**Background**

Teaching and research laboratories distil small batches of solvent on the bench. They need a coil condenser: vapour passes down through a coil while cooling water runs around it, and the liquid drips into a receiver. Breakage at the hose connections ends the life of many condensers that are otherwise sound. We expect to sell 2,000 a year.

**Goals**

- Condense 8 mL/min of ethanol with 1 L/min of water at 20 °C.
- Drain its product completely when upright.
- Let the user see the liquid, and neither give anything off to boiling solvents and dilute acids nor take anything up.
- Let the user replace a damaged hose connection by hand, with no glassblower.
- Cost no more than 45 euros to make.

**Constraints**

- Joints: NS 24/40 to ASTM E676, a socket at the top and a cone at the bottom. Standard joint clips must hold on both.
- Height: 400 mm at most.
- Width over the hose connections, without hoses: 170 mm at most.
- Held upright by the body in a padded stand clamp that opens to 45 mm.
- Mass: 250 g at most, dry.
- Hoses: 7 mm bore, rubber or silicone.
- Water: up to 0.5 bar gauge.
- Hose loads at each connection: 20 N across, 50 N pulling outward.
- Autoclaving at 121 °C, fittings included.

We are a laboratory glassware maker with flame lathes, bench burners, ovens, saws, grinding and printing. Outside suppliers offer tube and rod, moulded and machined plastics, rubber goods, metal fittings and packaging.

The designer's answer:

**What the brief asks in numbers**

1. **Heat.** 8 mL/min of ethanol is 0.105 g/s; at 846 J/g that is 89 W. Ethanol boils at 78 °C, 58 K above the water. With a cautious 100 W/m²K, the coil needs 89 / (100 × 58) = 153 cm².
2. **Loads.** A hose pulling sideways bends a glass arm, and this is the worst case. Water pressure is mild: 0.05 MPa × 17 / 2 gives 0.43 MPa in a 2 mm wall of 34 mm bore.
3. **Material.** Every part the product touches is borosilicate glass 3.3. It is clear and inert, and expands about a third as much as soda-lime glass, which matters where vapour and cold water share a wall.

**Fitting enough coil into 250 g**

4. **Tube.** The coil is 7 mm tube with a 4 mm bore, wound on an 11 mm radius. We wind at no less than 1.5 tube diameters, and this is 1.57. A 9 mm tube with the same wall needs a 13.5 mm radius and a 45 mm jacket, the clamp's limit. Filling the same height with the same gaps, coil and jacket together would gain about 40 g and pass 250 g.
5. **Turns.** There are 13.5 turns at 11.5 mm pitch, 946 mm of tube. The outer surface is π × 7 × 946 = 208 cm². The fall is atan(11.5 / 69.1) = 9.4°, and about 4 mm stays open between turns for water.
6. **Jacket.** The coil is 29 mm across. With 2.5 mm of water outside it and a 2 mm wall, the jacket is 38 mm. A 3 mm wall round the same bore adds about 50 g and breaks the mass limit.
7. **Length.** The closed jacket is 200 mm from seal to seal and the condenser 335 mm tall. A 300 mm jacket would make it 435 mm.

**Getting the coil into a closed jacket**

8. **Where to open the jacket.** Necking the jacket down over a fitted coil means shaping hot glass around finished work. Leaving the full 34 mm bore open puts the last seam on the cylinder, where the outlet port's blend ends. I shoulder the jacket in to a 30.5 mm mouth instead. The shoulder's crown comes with the upper funnel and centres in a conical seat.
9. **Tails.** The coil ends 11 mm off the axis and the funnels sit on it. Each funnel carries a hooked tail, bent by hand to about 5.2 mm radius, too tight to wind with the coil. The tail is 7.8 mm across with a 1.9 mm wall, because bending thins the outside to about 1.9 × 5.2 / (5.2 + 2.95) = 1.2 mm. At 29.8 mm over its widest part, the insert passes the mouth with 0.35 mm a side.
10. **Lower end.** The lower funnel's 25 mm ring enters a plain opening with no stop. The flame closes it wherever the coil's length puts it.

**Keeping flame off the ground tapers**

11. Socket and cone are ground before they are fused on. Each has a 10 mm shank between taper and seam. The socket's shank is bulged, so the grinding wheel runs out into open space. A bead on the socket and a step above the cone's taper take the clips.
12. The drip tip is cut at 16°, so liquid leaves from one low point, 12 mm below the greased taper.

**A hose connection that unscrews**

13. **Type.** Fused glass barbs have fewer parts, but a broken one scraps the condenser. I use a GL14 threaded glass neck, a plastic barb, a gasket and an open-top cap. GL14 is a common laboratory thread, so spares are easy to find.
14. **Arms.** The neck is 12 mm outside and 8.5 mm inside, flaring to 16 mm at the foot. With 20 N acting 5 mm from the barb's tip, the narrow section sees 20 × 34.1 / 127 = 5.4 MPa. I allow 7 MPa in tension. The arm's root is worse off and misses the check below.
15. **Position.** The arms are 153 mm apart, on opposite sides, with water entering low. Their rims stand 48 mm from the axis. That leaves 18.6 mm between cap and jacket for fingers, and 147 mm over the barbs.
16. **Seal.** The cap squeezes a 2 mm silicone gasket to 1.6 mm. The cap engages 8.4 mm of thread, 3.4 turns, with 2.1 mm left for retightening.
17. **Plastics.** The barb is polypropylene, which bears 121 °C and is soft enough for its small bead to strip from the mould. The cap is PBT with 30% glass, because it holds the gasket's push for years and must not creep.

**Making 2,000 a year**

- Jacket, funnels, arms, socket and cone: drawn tube worked on the flame lathe. The cost aim decides this: it needs no glass moulds, and 2,000 a year are few to spread them over. It asks for even walls and round corners.
- Coil: softened tube wound on a mandrel, at even pitch.
- Tapers: ground after a first anneal. The drip tip is cut and fire-polished.
- Caps and barbs: injection moulded. One design serves both arms, so each mould makes 4,000 a year.
- Gaskets: die-cut from sheet.
- Bought: glass tube. Caps and barbs come from a moulder and gaskets from a rubber supplier, to my drawings. Finished GL14 sets could be bought too; I draw our own so that spigot, gasket and glass bore fit each other.

**Order of assembly**

1. Fuse both funnels' tails to the coil, in the open.
2. Lower this insert into the jacket until the crown seats.
3. Fuse the crown to the jacket.
4. Close the lower opening on the funnel's ring.
5. Fuse on the socket and the cone by their shanks.
6. Fuse on the two arms.
7. Print the warning on the jacket in ceramic ink. Anneal the whole body, which also fires the ink in, then leak-test the water and product spaces separately.
8. Stretch the gaskets onto the barbs, set these on the arms and screw on the caps.

**Check against the brief**

The model doesn't yet have four things that are needed before release: it still lacks the barb section that gives way before the glass, the stronger arm root, the printed warning and the PTFE sleeve for the upper joint.

| Target | Verdict |
|---|---|
| 8 mL/min of ethanol | To be tested; 208 cm² against 153 worked |
| Drains completely | To be tested; coil and tails fall 9.4° or more and the funnels more steeply, but a 4 mm bore can hold drops back by capillarity |
| Visible, inert product path | Met for the condenser itself, which is glass only; missed where grease on the upper joint meets the vapour, so a PTFE sleeve must replace the grease there |
| Hose connection replaced by hand | Met for barb, gasket and cap; missed for a broken glass neck, which still needs a glassblower. Before release the barb must get a section that carries both hose pulls but gives way before the glass; its size is to be worked out and tested. Closing torque, estimated at 0.3 N·m, to be tested |
| NS 24/40 and clips | Tapers met, 24 to 20 mm over 40 mm at both ends; the clips' hold on bead and step to be tested |
| Height 400 mm | Met; 335 mm |
| Width 170 mm | Met; 147 mm |
| Clamp 45 mm | Met; 38 mm |
| Mass 250 g | Met as drawn; 222 g, which leaves 28 g for the stronger arm root, to be worked out with it |
| 7 mm hose | Met; crests about 8.4 mm, a 20% stretch |
| 1 L/min, 0.5 bar | To be tested; 1.3 m/s in the 4 mm barb bore, and every body is leak-tested |
| 20 N and 50 N on a hose | Missed for both pulls at once, and to be tested for each alone; I estimate up to 6.9 MPa at the arm's root from the 20 N alone, close to my limit of 7, and the 50 N adds at least 50 / 106 = 0.5 MPa. Before release the arm's root must be made stronger, worked out for both pulls together, at the cost of some mass |
| Autoclave at 121 °C | To be tested, with caps loosened or off |
| 45 euros | Not costed; lathe-worked tube and shared fittings serve it, but material, flame work, fittings and scrap must be priced before release |

**Trade-offs I accept**

- No brush passes the coil; it is cleaned by flushing.
- The path has no valve, so the receiver must be vented. A closed one could burst, so every condenser must have VENT THE RECEIVER printed low on the front of its jacket, clear of the clamp.
- The gasket has no hard stop, so a strong hand can squeeze it further.
- The outlet lies below the coil's top. Air stays round the upper tail and about the last half turn unless the condenser is tilted, outlet uppermost, while filling.
- Some water stays below the inlet until the jacket is tipped out.

design.py (build123d, millimetres) builds the pieces and their assembly, and ends with product, the parts list, where each made piece names the folder of its shop programs. Its other words: bodies: what moves as one, the first standing still; joins: how the copies of a body hold; joints: a tree, each at 0 in the pose drawn; after: joints that move first; holds_by: the pair that keeps a setting, or hand, or load; stops: copies that meet at the end of a range; order: each copy with the way it comes from, and how far; show: about six seconds of the product at work; stands: false if it is held, hung or bolted down; mounted: what a wall, door or bench holds; comes_out: pulls right out; yearly: how many are made in a year; spec: the ratings, loads, sizes and flows of such a product.

FILE: design.py
"""Graham coil condenser: 200 mm jacket, NS 24/40 joints, two GL14 hose connections."""
from math import atan, cos, pi, radians, sin, tan

from build123d import *


# Ground joints: NS 24/40 (ASTM E676), taper 1:10 on the diameter
JOINT_R, JOINT_L, JOINT_TAPER = 12, 40, 0.1
JOINT_END_R = JOINT_R - JOINT_TAPER * JOINT_L / 2
BEAD_R, BEAD_H = 15.5, 4.5
TIP_R, TIP_L, TIP_WALL, TIP_SLANT, CONE_STEP = 16.5 / 2, 12, 1.5, 16, 1
POLISH = 0.4  # radius of a fire-polished edge
TIP_CUT = Plane((TIP_R - POLISH, 0, POLISH)).rotated((0, TIP_SLANT, 0)).offset(-POLISH)
SHANK_L = 10  # plain glass between a ground taper and its flame seam
CONE_H = TIP_L + JOINT_L + SHANK_L

# Jacket, from ring seal to ring seal, and its necks; angles from the level
JACKET_R, JACKET_L, SHOULDER_ANGLE, SHOULDER_BLEND, FOOT_ANGLE, FOOT_BLEND = 19, 200, 47, 8, 40, 13
WALL = 2
RING_R, RING_H = 22.5 / 2, 3
NECK_R, NECK_L = 20.5 / 2, 20
WAIST_R, BULB_R, BULB_Z, BULB_L = 10.5, 13.5, 18.5, 23
LOWER_SEAL_Z = TIP_L + JOINT_L + NECK_L
UPPER_SEAL_Z = LOWER_SEAL_Z + JACKET_L

# Seals. The jacket is shouldered in as far as lets the coil pass, and the crown of that shoulder comes with the upper funnel
MOUTH_R = 30.5 / 2
SEAL_R = 12.5  # the lower funnel's ring passes into this opening with no stop, and the flame closes it where it lies
CROTCH_R, SEAL_BLEND, FLARE_ANGLE, FLARE_WALL = 9.2, 1.5, 25, 1.5  # a funnel's flare and its shoulder run together in a round crotch

# Side arms: GL14 neck (DIN 168), 14 x 2.5; lengths from the jacket's axis
ARM_SPACING, ARM_R, ARM_ROOT_R, ROOT_BLEND, PORT_END, FLARE_FROM, FLARE_TO = 153, 6, 8, 4, 23.5, 25, 31.5
ARM_END, ARM_BORE_R, ROOT_WALL = 48, 4.25, 2.5
THREAD_R, THREAD_PITCH, THREAD_L = 7, 2.5, 10.5  # 2 of thread are left beyond the seated cap
ARMS = [((JACKET_L - ARM_SPACING) / 2, 1), ((JACKET_L + ARM_SPACING) / 2, -1)]  # height over the lower seal, side

# Coil, left-handed
TUBE_R, COIL_R, COIL_PITCH, COIL_SWEEP = 3.5, 11, 11.5, 13.5 * 360
COIL_Z, COIL_START = 28.5, -65  # its lower end: height over the lower seal, bearing
TUBE_WALL = 1.5  # 1.2 is left on the outside of the winding
TUBE_BORE_R = TUBE_R - TUBE_WALL
COIL_H = COIL_PITCH * COIL_SWEEP / 360
SLOPE = atan(COIL_PITCH / (2 * pi * COIL_R))

# Funnels; each has a tail that leaves the coil in a knee and turns onto the axis in an elbow.
# The tails are too tight to wind with the coil, so they come with the funnels
BELL_FOOT_R, BELL_TOP_R, BELL_TOP_Z = 6, 5.4, 14
KNEE_OUT, ELBOW_H = 12.4, 5
TAIL_WALL = 1.9  # 1.2 is left on the outside of the bends
TAIL_R = TUBE_BORE_R + TAIL_WALL
LEAD = 10  # degrees of the helix over which a tail's wall runs down to the coil's
LEAD_H = COIL_PITCH * LEAD / 360
HEADING = Vector(0, -cos(SLOPE), sin(SLOPE))
KNEE, ELBOW = Vector(COIL_R, 0, 0) + KNEE_OUT * HEADING, Vector(0, 0, ELBOW_H)  # where the bends' tangents meet
TAIL_H = ELBOW_H + (ELBOW - KNEE).length - KNEE_OUT
BELL_H = COIL_Z - LEAD_H - TAIL_H
FUNNEL_H = JACKET_L - COIL_Z - COIL_H - LEAD_H - TAIL_H
UPPER_TAIL = Pos(Z=-FUNNEL_H - TAIL_H) * Rot(Z=COIL_START - COIL_SWEEP - LEAD)
LOWER_TAIL = Pos(Z=BELL_H + TAIL_H) * Rot(Z=COIL_START + LEAD) * Rot(X=180)

# Cap: GL14 cap, open top
CAP_R, CAP_H, CAP_EDGE, CAP_RIM_R, CAP_RIM_H, DRAFT = 9.5, 17, 1.3, 10, 1.5, 1
CAP_MOUTH_R, CAP_MOUTH_H = 7.6, 2
FLUTES, FLUTE_R, FLUTE_DEPTH, FLUTE_Z = 30, 0.6, 0.4, 3
CAP_TOP, CAP_HOLE_R = 2.5, 4.5

# Hose barb, for hose of 7 mm bore
CREST_R, ROOT_R, NOSE_R, BARB_OUT = 4.2, 3.8, 3.6, 19
RIDGES, RIDGE_FIRST, RIDGE_PITCH, RIDGE_BACK = 2, 8, 5.5, 1
FLANGE_R, FLANGE_H = 5.8, 2.5  # passes the crests of the cap's thread, 12.3 across
SPIGOT_R, SPIGOT_L, SPIGOT_BEAD = 3.9, 4, 0.15  # centres in the arm's bore and keeps the gasket on the rim
BARB_BORE_R, PIN_DRAFT = 2, 0.15
BARB_H = FLANGE_H + CAP_TOP + BARB_OUT
PIN_MEET = (BARB_H - SPIGOT_L) / 2

# Gasket, drawn as cut: in place it is stretched over the spigot, behind its bead, and squeezed against the arm's rim
GASKET_T, GASKET_HOLE_R, SQUEEZE = 2, 3.6, 0.4
BARB_SEAT = ARM_END + GASKET_T - SQUEEZE
CAP_SEAT = BARB_SEAT + FLANGE_H + CAP_TOP - CAP_H


def conical(point, angle, lift=0):
    """A conical face through a point, or a wall's thickness above that; gives the face's point at any radius."""
    return lambda r, *corner: (r, point[1] + (r - point[0]) * tan(radians(angle)) + lift / cos(radians(angle)), *corner)


def raised(profile, by):
    return [(r, z + by, *corner) for r, z, *corner in profile]


# Half sections of the glass: (r, z), or (r, z, radius of that corner)
shoulder, shoulder_in = (conical((RING_R, 0), -SHOULDER_ANGLE, lift) for lift in (0, -WALL))
foot, foot_in = (conical((NECK_R, 0), FOOT_ANGLE, lift) for lift in (0, WALL))
funnel, funnel_in = (conical(shoulder_in(CROTCH_R), FLARE_ANGLE, lift) for lift in (0, FLARE_WALL))
flare, flare_in = (conical(foot_in(CROTCH_R), -FLARE_ANGLE, lift) for lift in (0, -FLARE_WALL))
MOUTH_OUTER, MOUTH_INNER = shoulder(MOUTH_R + WALL * sin(radians(SHOULDER_ANGLE))), shoulder_in(MOUTH_R)  # a conical seat, which centres the crown
BULB_SEAM = (WAIST_R + (BULB_R - WAIST_R) * (BULB_L - SHANK_L - RING_H) / (BULB_Z - RING_H), BULB_L - SHANK_L)

JACKET_OUTER = [foot(SEAL_R), foot(JACKET_R, FOOT_BLEND), *raised([shoulder(JACKET_R, SHOULDER_BLEND), MOUTH_OUTER], JACKET_L)]
JACKET_INNER = [foot_in(SEAL_R), foot_in(JACKET_R - WALL, FOOT_BLEND - WALL), *raised([shoulder_in(JACKET_R - WALL, SHOULDER_BLEND - WALL), MOUTH_INNER], JACKET_L)]
PORT_OUTER = [(ARM_ROOT_R, JACKET_R - 2 * WALL), (ARM_ROOT_R, PORT_END)]
PORT_INNER = [(r - ROOT_WALL, z) for r, z in PORT_OUTER]

ARM_OUTER = [PORT_OUTER[-1], (ARM_ROOT_R, FLARE_FROM, 8), (ARM_R, FLARE_TO, 20), (ARM_R, ARM_END - THREAD_L - 1, WALL),
             (THREAD_R, ARM_END - THREAD_L), (THREAD_R, ARM_END, POLISH)]
ARM_INNER = [PORT_INNER[-1], (ARM_ROOT_R - ROOT_WALL, FLARE_FROM, 8), (ARM_BORE_R, FLARE_TO, 20), (ARM_BORE_R, ARM_END, POLISH)]

CROWN_OUTER = [MOUTH_OUTER, (RING_R, 0, SEAL_BLEND), (RING_R, RING_H - 1, 1), (WAIST_R, RING_H, SEAL_BLEND), BULB_SEAM]
CROWN_INNER = [MOUTH_INNER, shoulder_in(WAIST_R - WALL), (WAIST_R - WALL, RING_H, 4), (BULB_SEAM[0] - WALL, BULB_SEAM[1])]
FUNNEL_OUTER = [(TAIL_R, -FUNNEL_H), funnel(TAIL_R, 3), funnel(CROTCH_R, SEAL_BLEND), shoulder_in(RING_R)]
FUNNEL_INNER = [(TUBE_BORE_R, -FUNNEL_H), funnel_in(TUBE_BORE_R, 4.5), funnel_in(WAIST_R - WALL, SEAL_BLEND), (WAIST_R - WALL, RING_H - 0.5)]

LOWER_OUTER = [(NECK_R, SHANK_L - NECK_L), foot(NECK_R, 3), foot(SEAL_R), foot_in(SEAL_R), flare(CROTCH_R, WALL), flare(BELL_FOOT_R, 3),
               (BELL_TOP_R, BELL_TOP_Z, 12), (TAIL_R, BELL_H - 1, 4), (TAIL_R, BELL_H)]
LOWER_INNER = [(NECK_R - WALL, SHANK_L - NECK_L), flare_in(NECK_R - WALL, WALL), flare_in(BELL_FOOT_R - WALL, 5),
               (BELL_TOP_R - WALL, BELL_TOP_Z, 10), (TUBE_BORE_R, BELL_H - 1.5, 6), (TUBE_BORE_R, BELL_H)]

SOCKET_TAPER = [(JOINT_END_R, BULB_L), (JOINT_R, BULB_L + JOINT_L)]
BEAD_Z = BULB_L + JOINT_L - BEAD_H
SOCKET_OUTER = [BULB_SEAM, (BULB_R, BULB_Z, 7), (JOINT_END_R + WALL, BULB_L, 3), (JOINT_R + WALL - JOINT_TAPER * BEAD_H / 2, BEAD_Z, 0.5),
                (BEAD_R, BEAD_Z, 1), (BEAD_R, BEAD_Z + BEAD_H, 1.5)]
SOCKET_INNER = [CROWN_INNER[-1], (BULB_R - WALL, BULB_Z, 5), SOCKET_TAPER[0], (*SOCKET_TAPER[1], POLISH)]

CONE_TAPER = [(JOINT_END_R, TIP_L), (JOINT_R, TIP_L + JOINT_L)]
STEP_Z = TIP_L + JOINT_L + CONE_STEP
CONE_OUTER = [(TIP_R, -1), (TIP_R, TIP_L - CONE_STEP, TIP_WALL), *CONE_TAPER, (NECK_R, STEP_Z, WALL), (NECK_R, CONE_H)]
CONE_INNER = [(TIP_R - TIP_WALL, -1), (TIP_R - TIP_WALL, TIP_L, 4), (JOINT_END_R - WALL, TIP_L + 3, 4),
              (JOINT_R - WALL - 0.2, STEP_Z - 4, 4), (NECK_R - WALL, STEP_Z, 4), (NECK_R - WALL, CONE_H)]


def turned(section):
    """A closed half section, with its corners rounded, revolved about Z."""
    with BuildPart() as body:
        with BuildSketch(Plane.XZ) as half:
            with BuildLine():
                Polyline([p[:2] for p in section], close=True)
            make_face()
            for r, z, radius in (p for p in section if len(p) == 3):
                fillet(half.vertices().sort_by_distance((r, z))[0], radius)
        revolve(axis=Axis.Z)
    return body.part


def solid(profile):
    """All that lies between a profile and the axis."""
    return turned([(0, profile[0][1]), *profile, (0, profile[-1][1])])


def tubing(plane, radius):
    """The section of the coil's tube or of a tail."""
    with BuildSketch(plane) as ring:
        Circle(radius)
        Circle(TUBE_BORE_R, mode=Mode.SUBTRACT)
    return ring.sketch


def tail_path():
    """From the helix at (COIL_R, 0, 0) up to the axis."""
    with BuildLine() as path:
        knee = TangentArc((COIL_R, 0, 0), KNEE + KNEE_OUT * (ELBOW - KNEE).normalized(), tangent=HEADING)
        TangentArc(knee @ 1, (0, 0, TAIL_H), tangent=knee % 1)
    return path.wire()


def tail():
    """The hooked stem of a funnel, drawn down to the coil's tube at its end."""
    start = tubing(Plane((COIL_R, 0, 0), x_dir=(1, 0, 0), z_dir=-HEADING), TAIL_R)
    coil_end = Rot(Z=LEAD) * tubing(Plane.XZ.shift_origin((COIL_R, 0, -LEAD_H)), TUBE_R)
    with BuildPart() as hook:
        sweep(start, tail_path())
        loft([start, coil_end])
    return hook.part


def arm_plane(z, side):
    return Plane((0, 0, z), x_dir=(0, 0, 1), z_dir=(side, 0, 0))


def make_jacket():
    """Water jacket in one length, with its shoulders and a blown port for each arm."""
    with BuildPart() as jacket:
        add(solid(JACKET_OUTER))
        for arm in ARMS:
            add(arm_plane(*arm) * solid(PORT_OUTER))
            fillet(jacket.edges(Select.NEW), ROOT_BLEND)
        add(solid([JACKET_OUTER[0], *JACKET_INNER, JACKET_OUTER[-1]]), mode=Mode.SUBTRACT)
        for arm in ARMS:
            add(arm_plane(*arm) * solid(PORT_INNER), mode=Mode.SUBTRACT)
            fillet(jacket.edges(Select.NEW).filter_by(GeomType.BSPLINE), ROOT_BLEND)
    return jacket.part


def make_side_arm():
    """GL14 neck with a flared foot and a fire-polished rim."""
    return turned(ARM_OUTER + ARM_INNER[::-1])


def make_coil():
    with BuildPart() as coil:
        with BuildLine():
            Helix(COIL_PITCH, COIL_H, COIL_R, lefthand=True)
        sweep(tubing(Plane.XZ.shift_origin((COIL_R, 0, 0)), TUBE_R), is_frenet=True)
    return coil.part


def make_upper_funnel():
    """Two tubes: the funnel with its tail, ring-sealed into the neck over the shoulder's crown."""
    with BuildPart() as upper:
        add(turned(CROWN_OUTER + CROWN_INNER[::-1]))
        add(turned(FUNNEL_OUTER + FUNNEL_INNER[::-1]))
        add(UPPER_TAIL * tail())
    return upper.part


def make_lower_funnel():
    """Bell and straight neck; the jacket is sealed to the ring between them."""
    with BuildPart() as lower:
        add(turned(LOWER_OUTER + LOWER_INNER[::-1]))
        add(LOWER_TAIL * tail())
    return lower.part


def make_socket():
    """NS 24/40 socket on its bulged shank, with a bead for a joint clip."""
    return turned(SOCKET_OUTER + SOCKET_INNER[::-1])


def make_cone():
    """NS 24/40 cone with its shank and its slanted drip tip."""
    with BuildPart() as cone:
        add(turned(CONE_OUTER + CONE_INNER[::-1]))
        split(bisect_by=TIP_CUT)
        fillet(cone.edges().filter_by(GeomType.ELLIPSE), POLISH)
    return cone.part


def make_cap():
    """GL14 cap; its ceiling presses the barb's flange onto the gasket."""
    lean, ceiling = tan(radians(DRAFT)), CAP_H - CAP_TOP
    outside = [(CAP_RIM_R, 0), (CAP_RIM_R - lean * CAP_RIM_H, CAP_RIM_H, 0.6), (CAP_R, CAP_RIM_H + 0.7, 0.6), (CAP_R - lean * CAP_H, CAP_H, CAP_EDGE)]
    inside = [(CAP_MOUTH_R, 0), (CAP_MOUTH_R - lean * CAP_MOUTH_H, CAP_MOUTH_H - 0.6, 0.6), (THREAD_R, CAP_MOUTH_H), (THREAD_R, ceiling, 0.6),
              (CAP_HOLE_R + lean * CAP_TOP, ceiling), (CAP_HOLE_R, CAP_H)]
    flute = Rot(Y=-DRAFT) * solid([(FLUTE_R, 0, FLUTE_R - 0.1), (FLUTE_R + lean * CAP_H / 2, CAP_H)])
    with BuildPart() as cap:
        add(turned(outside + inside[::-1]))
        with Locations((0, 0, FLUTE_Z)), PolarLocations(CAP_R + FLUTE_R - FLUTE_DEPTH, FLUTES):
            add(flute, mode=Mode.SUBTRACT)
    return cap.part


def make_hose_barb():
    """Beaded spigot for the gasket, flange, and a ridged shank that passes through the cap."""
    cap_top = FLANGE_H + CAP_TOP
    roots = [cap_top + RIDGE_FIRST + k * RIDGE_PITCH for k in range(RIDGES)]
    spigot = [(GASKET_HOLE_R - 0.1, -SPIGOT_L), (SPIGOT_R + SPIGOT_BEAD, -GASKET_T - 0.5), (SPIGOT_R, -GASKET_T - 0.1),
              (SPIGOT_R, -0.5), (SPIGOT_R + 0.2, 0)]
    flange = [(FLANGE_R, 0), (FLANGE_R, FLANGE_H), (CREST_R, FLANGE_H, 0.2), (CREST_R, cap_top)]
    ridges = [p for z in roots for p in ((ROOT_R, z), (CREST_R, z + RIDGE_BACK, 1))]
    bore = [(BARB_BORE_R + PIN_DRAFT, BARB_H), (BARB_BORE_R, PIN_MEET), (BARB_BORE_R + PIN_DRAFT, -SPIGOT_L)]
    return turned([*spigot, *flange, *ridges, (NOSE_R, BARB_H, 0.6), *bore])


def make_gasket():
    with BuildPart() as gasket:
        with BuildSketch():
            Circle(FLANGE_R)
            Circle(GASKET_HOLE_R, mode=Mode.SUBTRACT)
        extrude(amount=GASKET_T)
    return gasket.part


INLET, OUTLET = PORTS = [arm_plane(LOWER_SEAL_Z + z, side) for z, side in ARMS]

if __name__ == "__main__":
    side_arm, cap, barb, gasket = make_side_arm(), make_cap(), make_hose_barb(), make_gasket()
    assembly = Compound(children=[
        Pos(Z=LOWER_SEAL_Z) * make_jacket(),  # Jacket-1
        Pos(Z=LOWER_SEAL_Z + COIL_Z) * Rot(Z=COIL_START) * make_coil(),  # Coil-1
        Pos(Z=UPPER_SEAL_Z) * make_upper_funnel(),  # Upper funnel-1
        Pos(Z=LOWER_SEAL_Z) * make_lower_funnel(),  # Lower funnel-1
        Pos(Z=UPPER_SEAL_Z) * make_socket(),  # Socket-1
        Pos() * make_cone(),  # Cone-1
        *[port.location * side_arm for port in PORTS],  # Side arm
        *[port.offset(BARB_SEAT - GASKET_T).location * gasket for port in PORTS],  # Gasket
        *[port.offset(BARB_SEAT).location * barb for port in PORTS],  # Hose barb
        *[port.offset(CAP_SEAT).location * cap for port in PORTS],  # Cap
    ])


def along(port, s, r=0):
    """The point s along a port's axis and r above it."""
    return list(port.from_local_coords((r, 0, s)))


GLASS = "borosilicate glass 3.3"
VAPOUR_PATH = ["Coil-1", "Upper funnel-1", "Lower funnel-1", "Socket-1", "Cone-1"]
SIDES = [("inlet", 1, INLET), ("outlet", 2, OUTLET)]
HEIGHT, BARB_TIP = UPPER_SEAL_Z + BULB_L + JOINT_L, BARB_SEAT + BARB_H
UNSCREW, SEATING, BARB_PULL, HOSE_L = 3.5 * 360, 360 * SQUEEZE / THREAD_PITCH, 8, 15
GRAMS = 222
WEIGHT = round(GRAMS * 9.81 / 1000, 1)
GL14 = {"d": 2 * THREAD_R, "pitch": THREAD_PITCH}
ARM_THREADS = [{"male": True, **GL14, "from": [0, 0, ARM_END - THREAD_L], "to": [0, 0, ARM_END]}]
CAP_THREADS = [{"male": False, **GL14, "from": [0, 0, CAP_MOUTH_H], "to": [0, 0, CAP_H - CAP_TOP]}]
BY_JACKET = {"grip": "Jacket-1", "at": [0, -JACKET_R, LOWER_SEAL_Z + JACKET_L / 2]}
BY_CAPS = [{"joint": f"{side} cap", "grip": f"Cap-{n}", "at": along(port, CAP_SEAT + CAP_H / 2, CAP_R), "hold": "Jacket-1", "source": "worked",
            "by": [[f"Gasket-{n}", f"Side arm-{n}"], [f"Cap-{n}", f"Side arm-{n}"], [f"Cap-{n}", f"Hose barb-{n}"]]} for side, n, port in SIDES]
BY_BARB = {"grip": "Hose barb-1", "at": along(INLET, BARB_TIP - BARB_OUT / 2, CREST_R), "source": "estimated"}

product = {
    "name": "Graham coil condenser, 200 mm, 24/40",
    "yearly": 2000,
    "pieces": {
        "Jacket": {"folder": "jacket", "material": GLASS, "finish": "clear"},
        "Side arm": {"folder": "side_arm", "material": GLASS, "finish": "clear", "threads": ARM_THREADS},
        "Coil": {"folder": "coil", "material": GLASS, "finish": "clear"},
        "Upper funnel": {"folder": "upper_funnel", "material": GLASS, "finish": "clear"},
        "Lower funnel": {"folder": "lower_funnel", "material": GLASS, "finish": "clear"},
        # Only the tapers are ground; the shanks, the socket's outside and the drip tip stay clear
        "Socket": {"folder": "socket", "material": GLASS, "finish": "frosted glass"},
        "Cone": {"folder": "cone", "material": GLASS, "finish": "frosted glass"},
        "Gasket": {"folder": "gasket", "material": "silicone", "finish": "white rubber"},  # sheet of 70 Shore A
        "Hose barb": {"folder": "hose_barb", "material": "PP", "finish": "#d8d4ce plastic"},
        "Cap": {"folder": "cap", "material": "PBT-GF30", "finish": "#b02a24 plastic", "threads": CAP_THREADS},
    },
    "bodies": {"glass": ["Jacket-1", "Side arm-1", "Side arm-2", *VAPOUR_PATH],
               **{f"{side} cap": [f"Cap-{n}"] for side, n, _ in SIDES},
               **{f"{side} barb": [f"Hose barb-{n}", f"Gasket-{n}"] for side, n, _ in SIDES}},
    # The welds are flame seals, glass to glass; the press joins are the gaskets' stretch on their spigots.
    "joins": [*[[funnel, other, "weld"] for funnel in ("Upper funnel-1", "Lower funnel-1") for other in ("Coil-1", "Jacket-1")],
              ["Socket-1", "Upper funnel-1", "weld"], ["Cone-1", "Lower funnel-1", "weld"],
              *[[f"Side arm-{n}", "Jacket-1", "weld"] for _, n, _ in SIDES],
              *[[f"Gasket-{n}", f"Hose barb-{n}", "press"] for _, n, _ in SIDES]],
    "joints": [joint for side, n, port in SIDES for joint in (
        {"name": f"{side} cap", "type": "screw", "on": "glass", "moves": f"{side} cap", "at": along(port, ARM_END), "axis": list(port.z_dir),
         "pitch": THREAD_PITCH, "range": [0, UNSCREW], "comes_out": True, "holds_by": [f"Cap-{n}", f"Side arm-{n}"]},
        # Once its cap is off the thread; the flange can't pass the cap's hole, so further out the two leave together
        {"name": f"{side} barb", "type": "turn-slide", "on": "glass", "moves": f"{side} barb", "at": along(port, ARM_END), "axis": list(port.z_dir),
         "range": [0, BARB_PULL], "comes_out": True, "after": {f"{side} cap": UNSCREW}})],
    # Both stops are soft: 0 is where the gasket is squeezed by a fifth, and a harder hand turns a little further
    "stops": [stop for side, n, _ in SIDES for stop in (
        {"joint": f"{side} cap", "at": 0, "between": [f"Cap-{n}", f"Hose barb-{n}"]},
        {"joint": f"{side} barb.slide", "at": 0, "between": [f"Gasket-{n}", f"Side arm-{n}"]})],
    "order": [
        {"put": ["Jacket-1"]},
        {"group": "insert", "steps": [{"put": ["Coil-1"]}, {"put": ["Lower funnel-1"], "from": [0, 0, -1], "travel": 30},
                                      {"put": ["Upper funnel-1"], "from": [0, 0, 1], "travel": 30}]},
        {"put": ["@insert"], "from": [0, 0, 1], "travel": JACKET_L + NECK_L},
        {"put": ["Socket-1"], "from": [0, 0, 1], "travel": 20},
        {"put": ["Cone-1"], "from": [0, 0, -1], "travel": 20},
        # The arms go on once the jacket is closed; then the whole body is annealed, before it gets its fittings
        *[{"put": [f"Side arm-{n}"], "from": list(port.z_dir), "travel": 20} for _, n, port in SIDES],
        *[step for side, n, port in SIDES for step in (
            {"group": f"{side} barb", "steps": [{"put": [f"Hose barb-{n}"]}, {"put": [f"Gasket-{n}"], "from": list(-port.z_dir), "travel": 10}]},
            {"put": [f"@{side} barb"], "from": list(port.z_dir), "travel": 15},
            {"put": [f"Cap-{n}"], "from": list(port.z_dir), "travel": 40})]],
    "show": [{"move": {"inlet cap": UNSCREW, "outlet cap": UNSCREW}, "seconds": 2},
             {"move": {"inlet barb.slide": BARB_PULL, "outlet barb.slide": BARB_PULL}, "seconds": 1},
             {"move": {"inlet barb.slide": 0, "outlet barb.slide": 0}, "seconds": 1},
             {"move": {"inlet cap": 0, "outlet cap": 0}, "seconds": 2}],
    "stands": False,
    "mounted": ["Jacket-1"],  # in the padded clamp of a stand
    "spec": {
        "size": [2 * BARB_TIP, 2 * JACKET_R, HEIGHT], "grams": GRAMS, "bar": 0.5, "range_c": [0, 121],
        "mates": [["Socket-1", "NS 24/40 socket"], ["Cone-1", "NS 24/40 cone"], ["Side arm-1", "GL14 neck"], ["Cap-1", "GL14 cap"]],
        # What the sample touches; the coolant wets jacket, arms, barbs and gaskets. The fittings set 121 C, the glass alone bears 500
        "wetted": VAPOUR_PATH, "meets": ["water", "ethanol", "acetone", "autoclave"],
        "loads": [{"in": "Jacket-1", "bar": 0.5}, {"joint": "inlet cap", "newton_metres": 0.8},
                  {"on": "Hose barb-1", "newtons": 50, "way": [1, 0, 0], "at": along(INLET, BARB_TIP - 5)},
                  {"on": "Hose barb-2", "newtons": 20, "way": [0, 0, -1], "at": along(OUTLET, BARB_TIP - 5)}],
        "flows": [{"of": "water", "bar": 0.5, "in": along(INLET, BARB_TIP - 1), "out": along(OUTLET, BARB_TIP - 1), "bore": 3.8},
                  {"of": "steam", "bar": 0, "in": [0, 0, HEIGHT - 2], "out": [0, 0, TIP_L / 2], "bore": 3.8}],
        # Cap torques follow from the gasket's push, 90 N when seated, and a friction of 0.25 at thread and flange
        "acts": [
            {"act": "lift", "mate": "stand clamp", **BY_JACKET, "from": 0, "to": 100, "by": ["weight"], "curve": [[0, 0], [1, WEIGHT], [100, WEIGHT]], "source": "worked"},
            *[{"act": "screw cap open", **by, "from": 0, "to": UNSCREW, "curve": [[0, 250], [SEATING / 2, 110], [SEATING, 10], [UNSCREW, 5]]} for by in BY_CAPS],
            {"act": "barb out", "joint": "inlet barb.slide", **BY_BARB, "hold": "Jacket-1", "from": SQUEEZE, "to": BARB_PULL, "by": ["tack of the gasket"],
             "curve": [[SQUEEZE, 0.5], [1, 0.01], [BARB_PULL, 0.01]]},
            {"act": "hose on barb", "mate": "hose 7 mm bore", **BY_BARB, "from": 0, "to": HOSE_L, "by": ["hose stretched over the ridges"],
             "curve": [[0, 0], [4.5, 22], [5.5, 18], [10, 35], [11, 30], [HOSE_L, 40]]},
            # The hand only brings the gasket to the rim; the cap squeezes it
            {"act": "barb in", "joint": "inlet barb.slide", **BY_BARB, "hold": "Jacket-1", "from": BARB_PULL, "to": SQUEEZE - 0.02, "by": [["Gasket-1", "Side arm-1"]],
             "curve": [[BARB_PULL, 0.01], [SQUEEZE, 0.01], [SQUEEZE - 0.02, 0.7]]},
            *[{"act": "screw cap close", **by, "from": UNSCREW, "to": 0, "curve": [[UNSCREW, 5], [SEATING, 10], [SEATING / 2, 140], [0, 320]]} for by in BY_CAPS],
            {"act": "ground joint, cone into receiver", "mate": "NS 24/40 socket", **BY_JACKET, "from": 0, "to": JOINT_L, "by": ["grease", "taper"],
             "curve": [[0, -WEIGHT], [JOINT_L - 2, 0.5 - WEIGHT], [JOINT_L - 0.5, 1], [JOINT_L, 10]], "source": "estimated"},
            {"act": "ground joint, still head into socket", "mate": "NS 24/40 cone", "grip": "Socket-1", "at": [0, -JOINT_R - 1, HEIGHT - JOINT_L / 2], "hold": "Jacket-1",
             "from": 0, "to": JOINT_L, "by": ["grease", "taper"], "curve": [[0, 0], [JOINT_L - 2, 0.5], [JOINT_L - 0.5, 3], [JOINT_L, 10]], "source": "estimated"},
            {"act": "ground joint, twist and part", "mate": "NS 24/40 socket", **BY_JACKET, "from": JOINT_L, "to": 0, "by": ["grease", "taper"],
             "curve": [[JOINT_L, 15], [JOINT_L - 0.5, 5], [JOINT_L - 2, WEIGHT], [0, WEIGHT]], "source": "estimated"},
            {"act": "hose off barb", "mate": "hose 7 mm bore", **BY_BARB, "from": HOSE_L, "to": 0, "by": ["hose caught on the ridges"],
             "curve": [[HOSE_L, 50], [10, 38], [4.5, 22], [0, 0]]},
        ],
    },
}
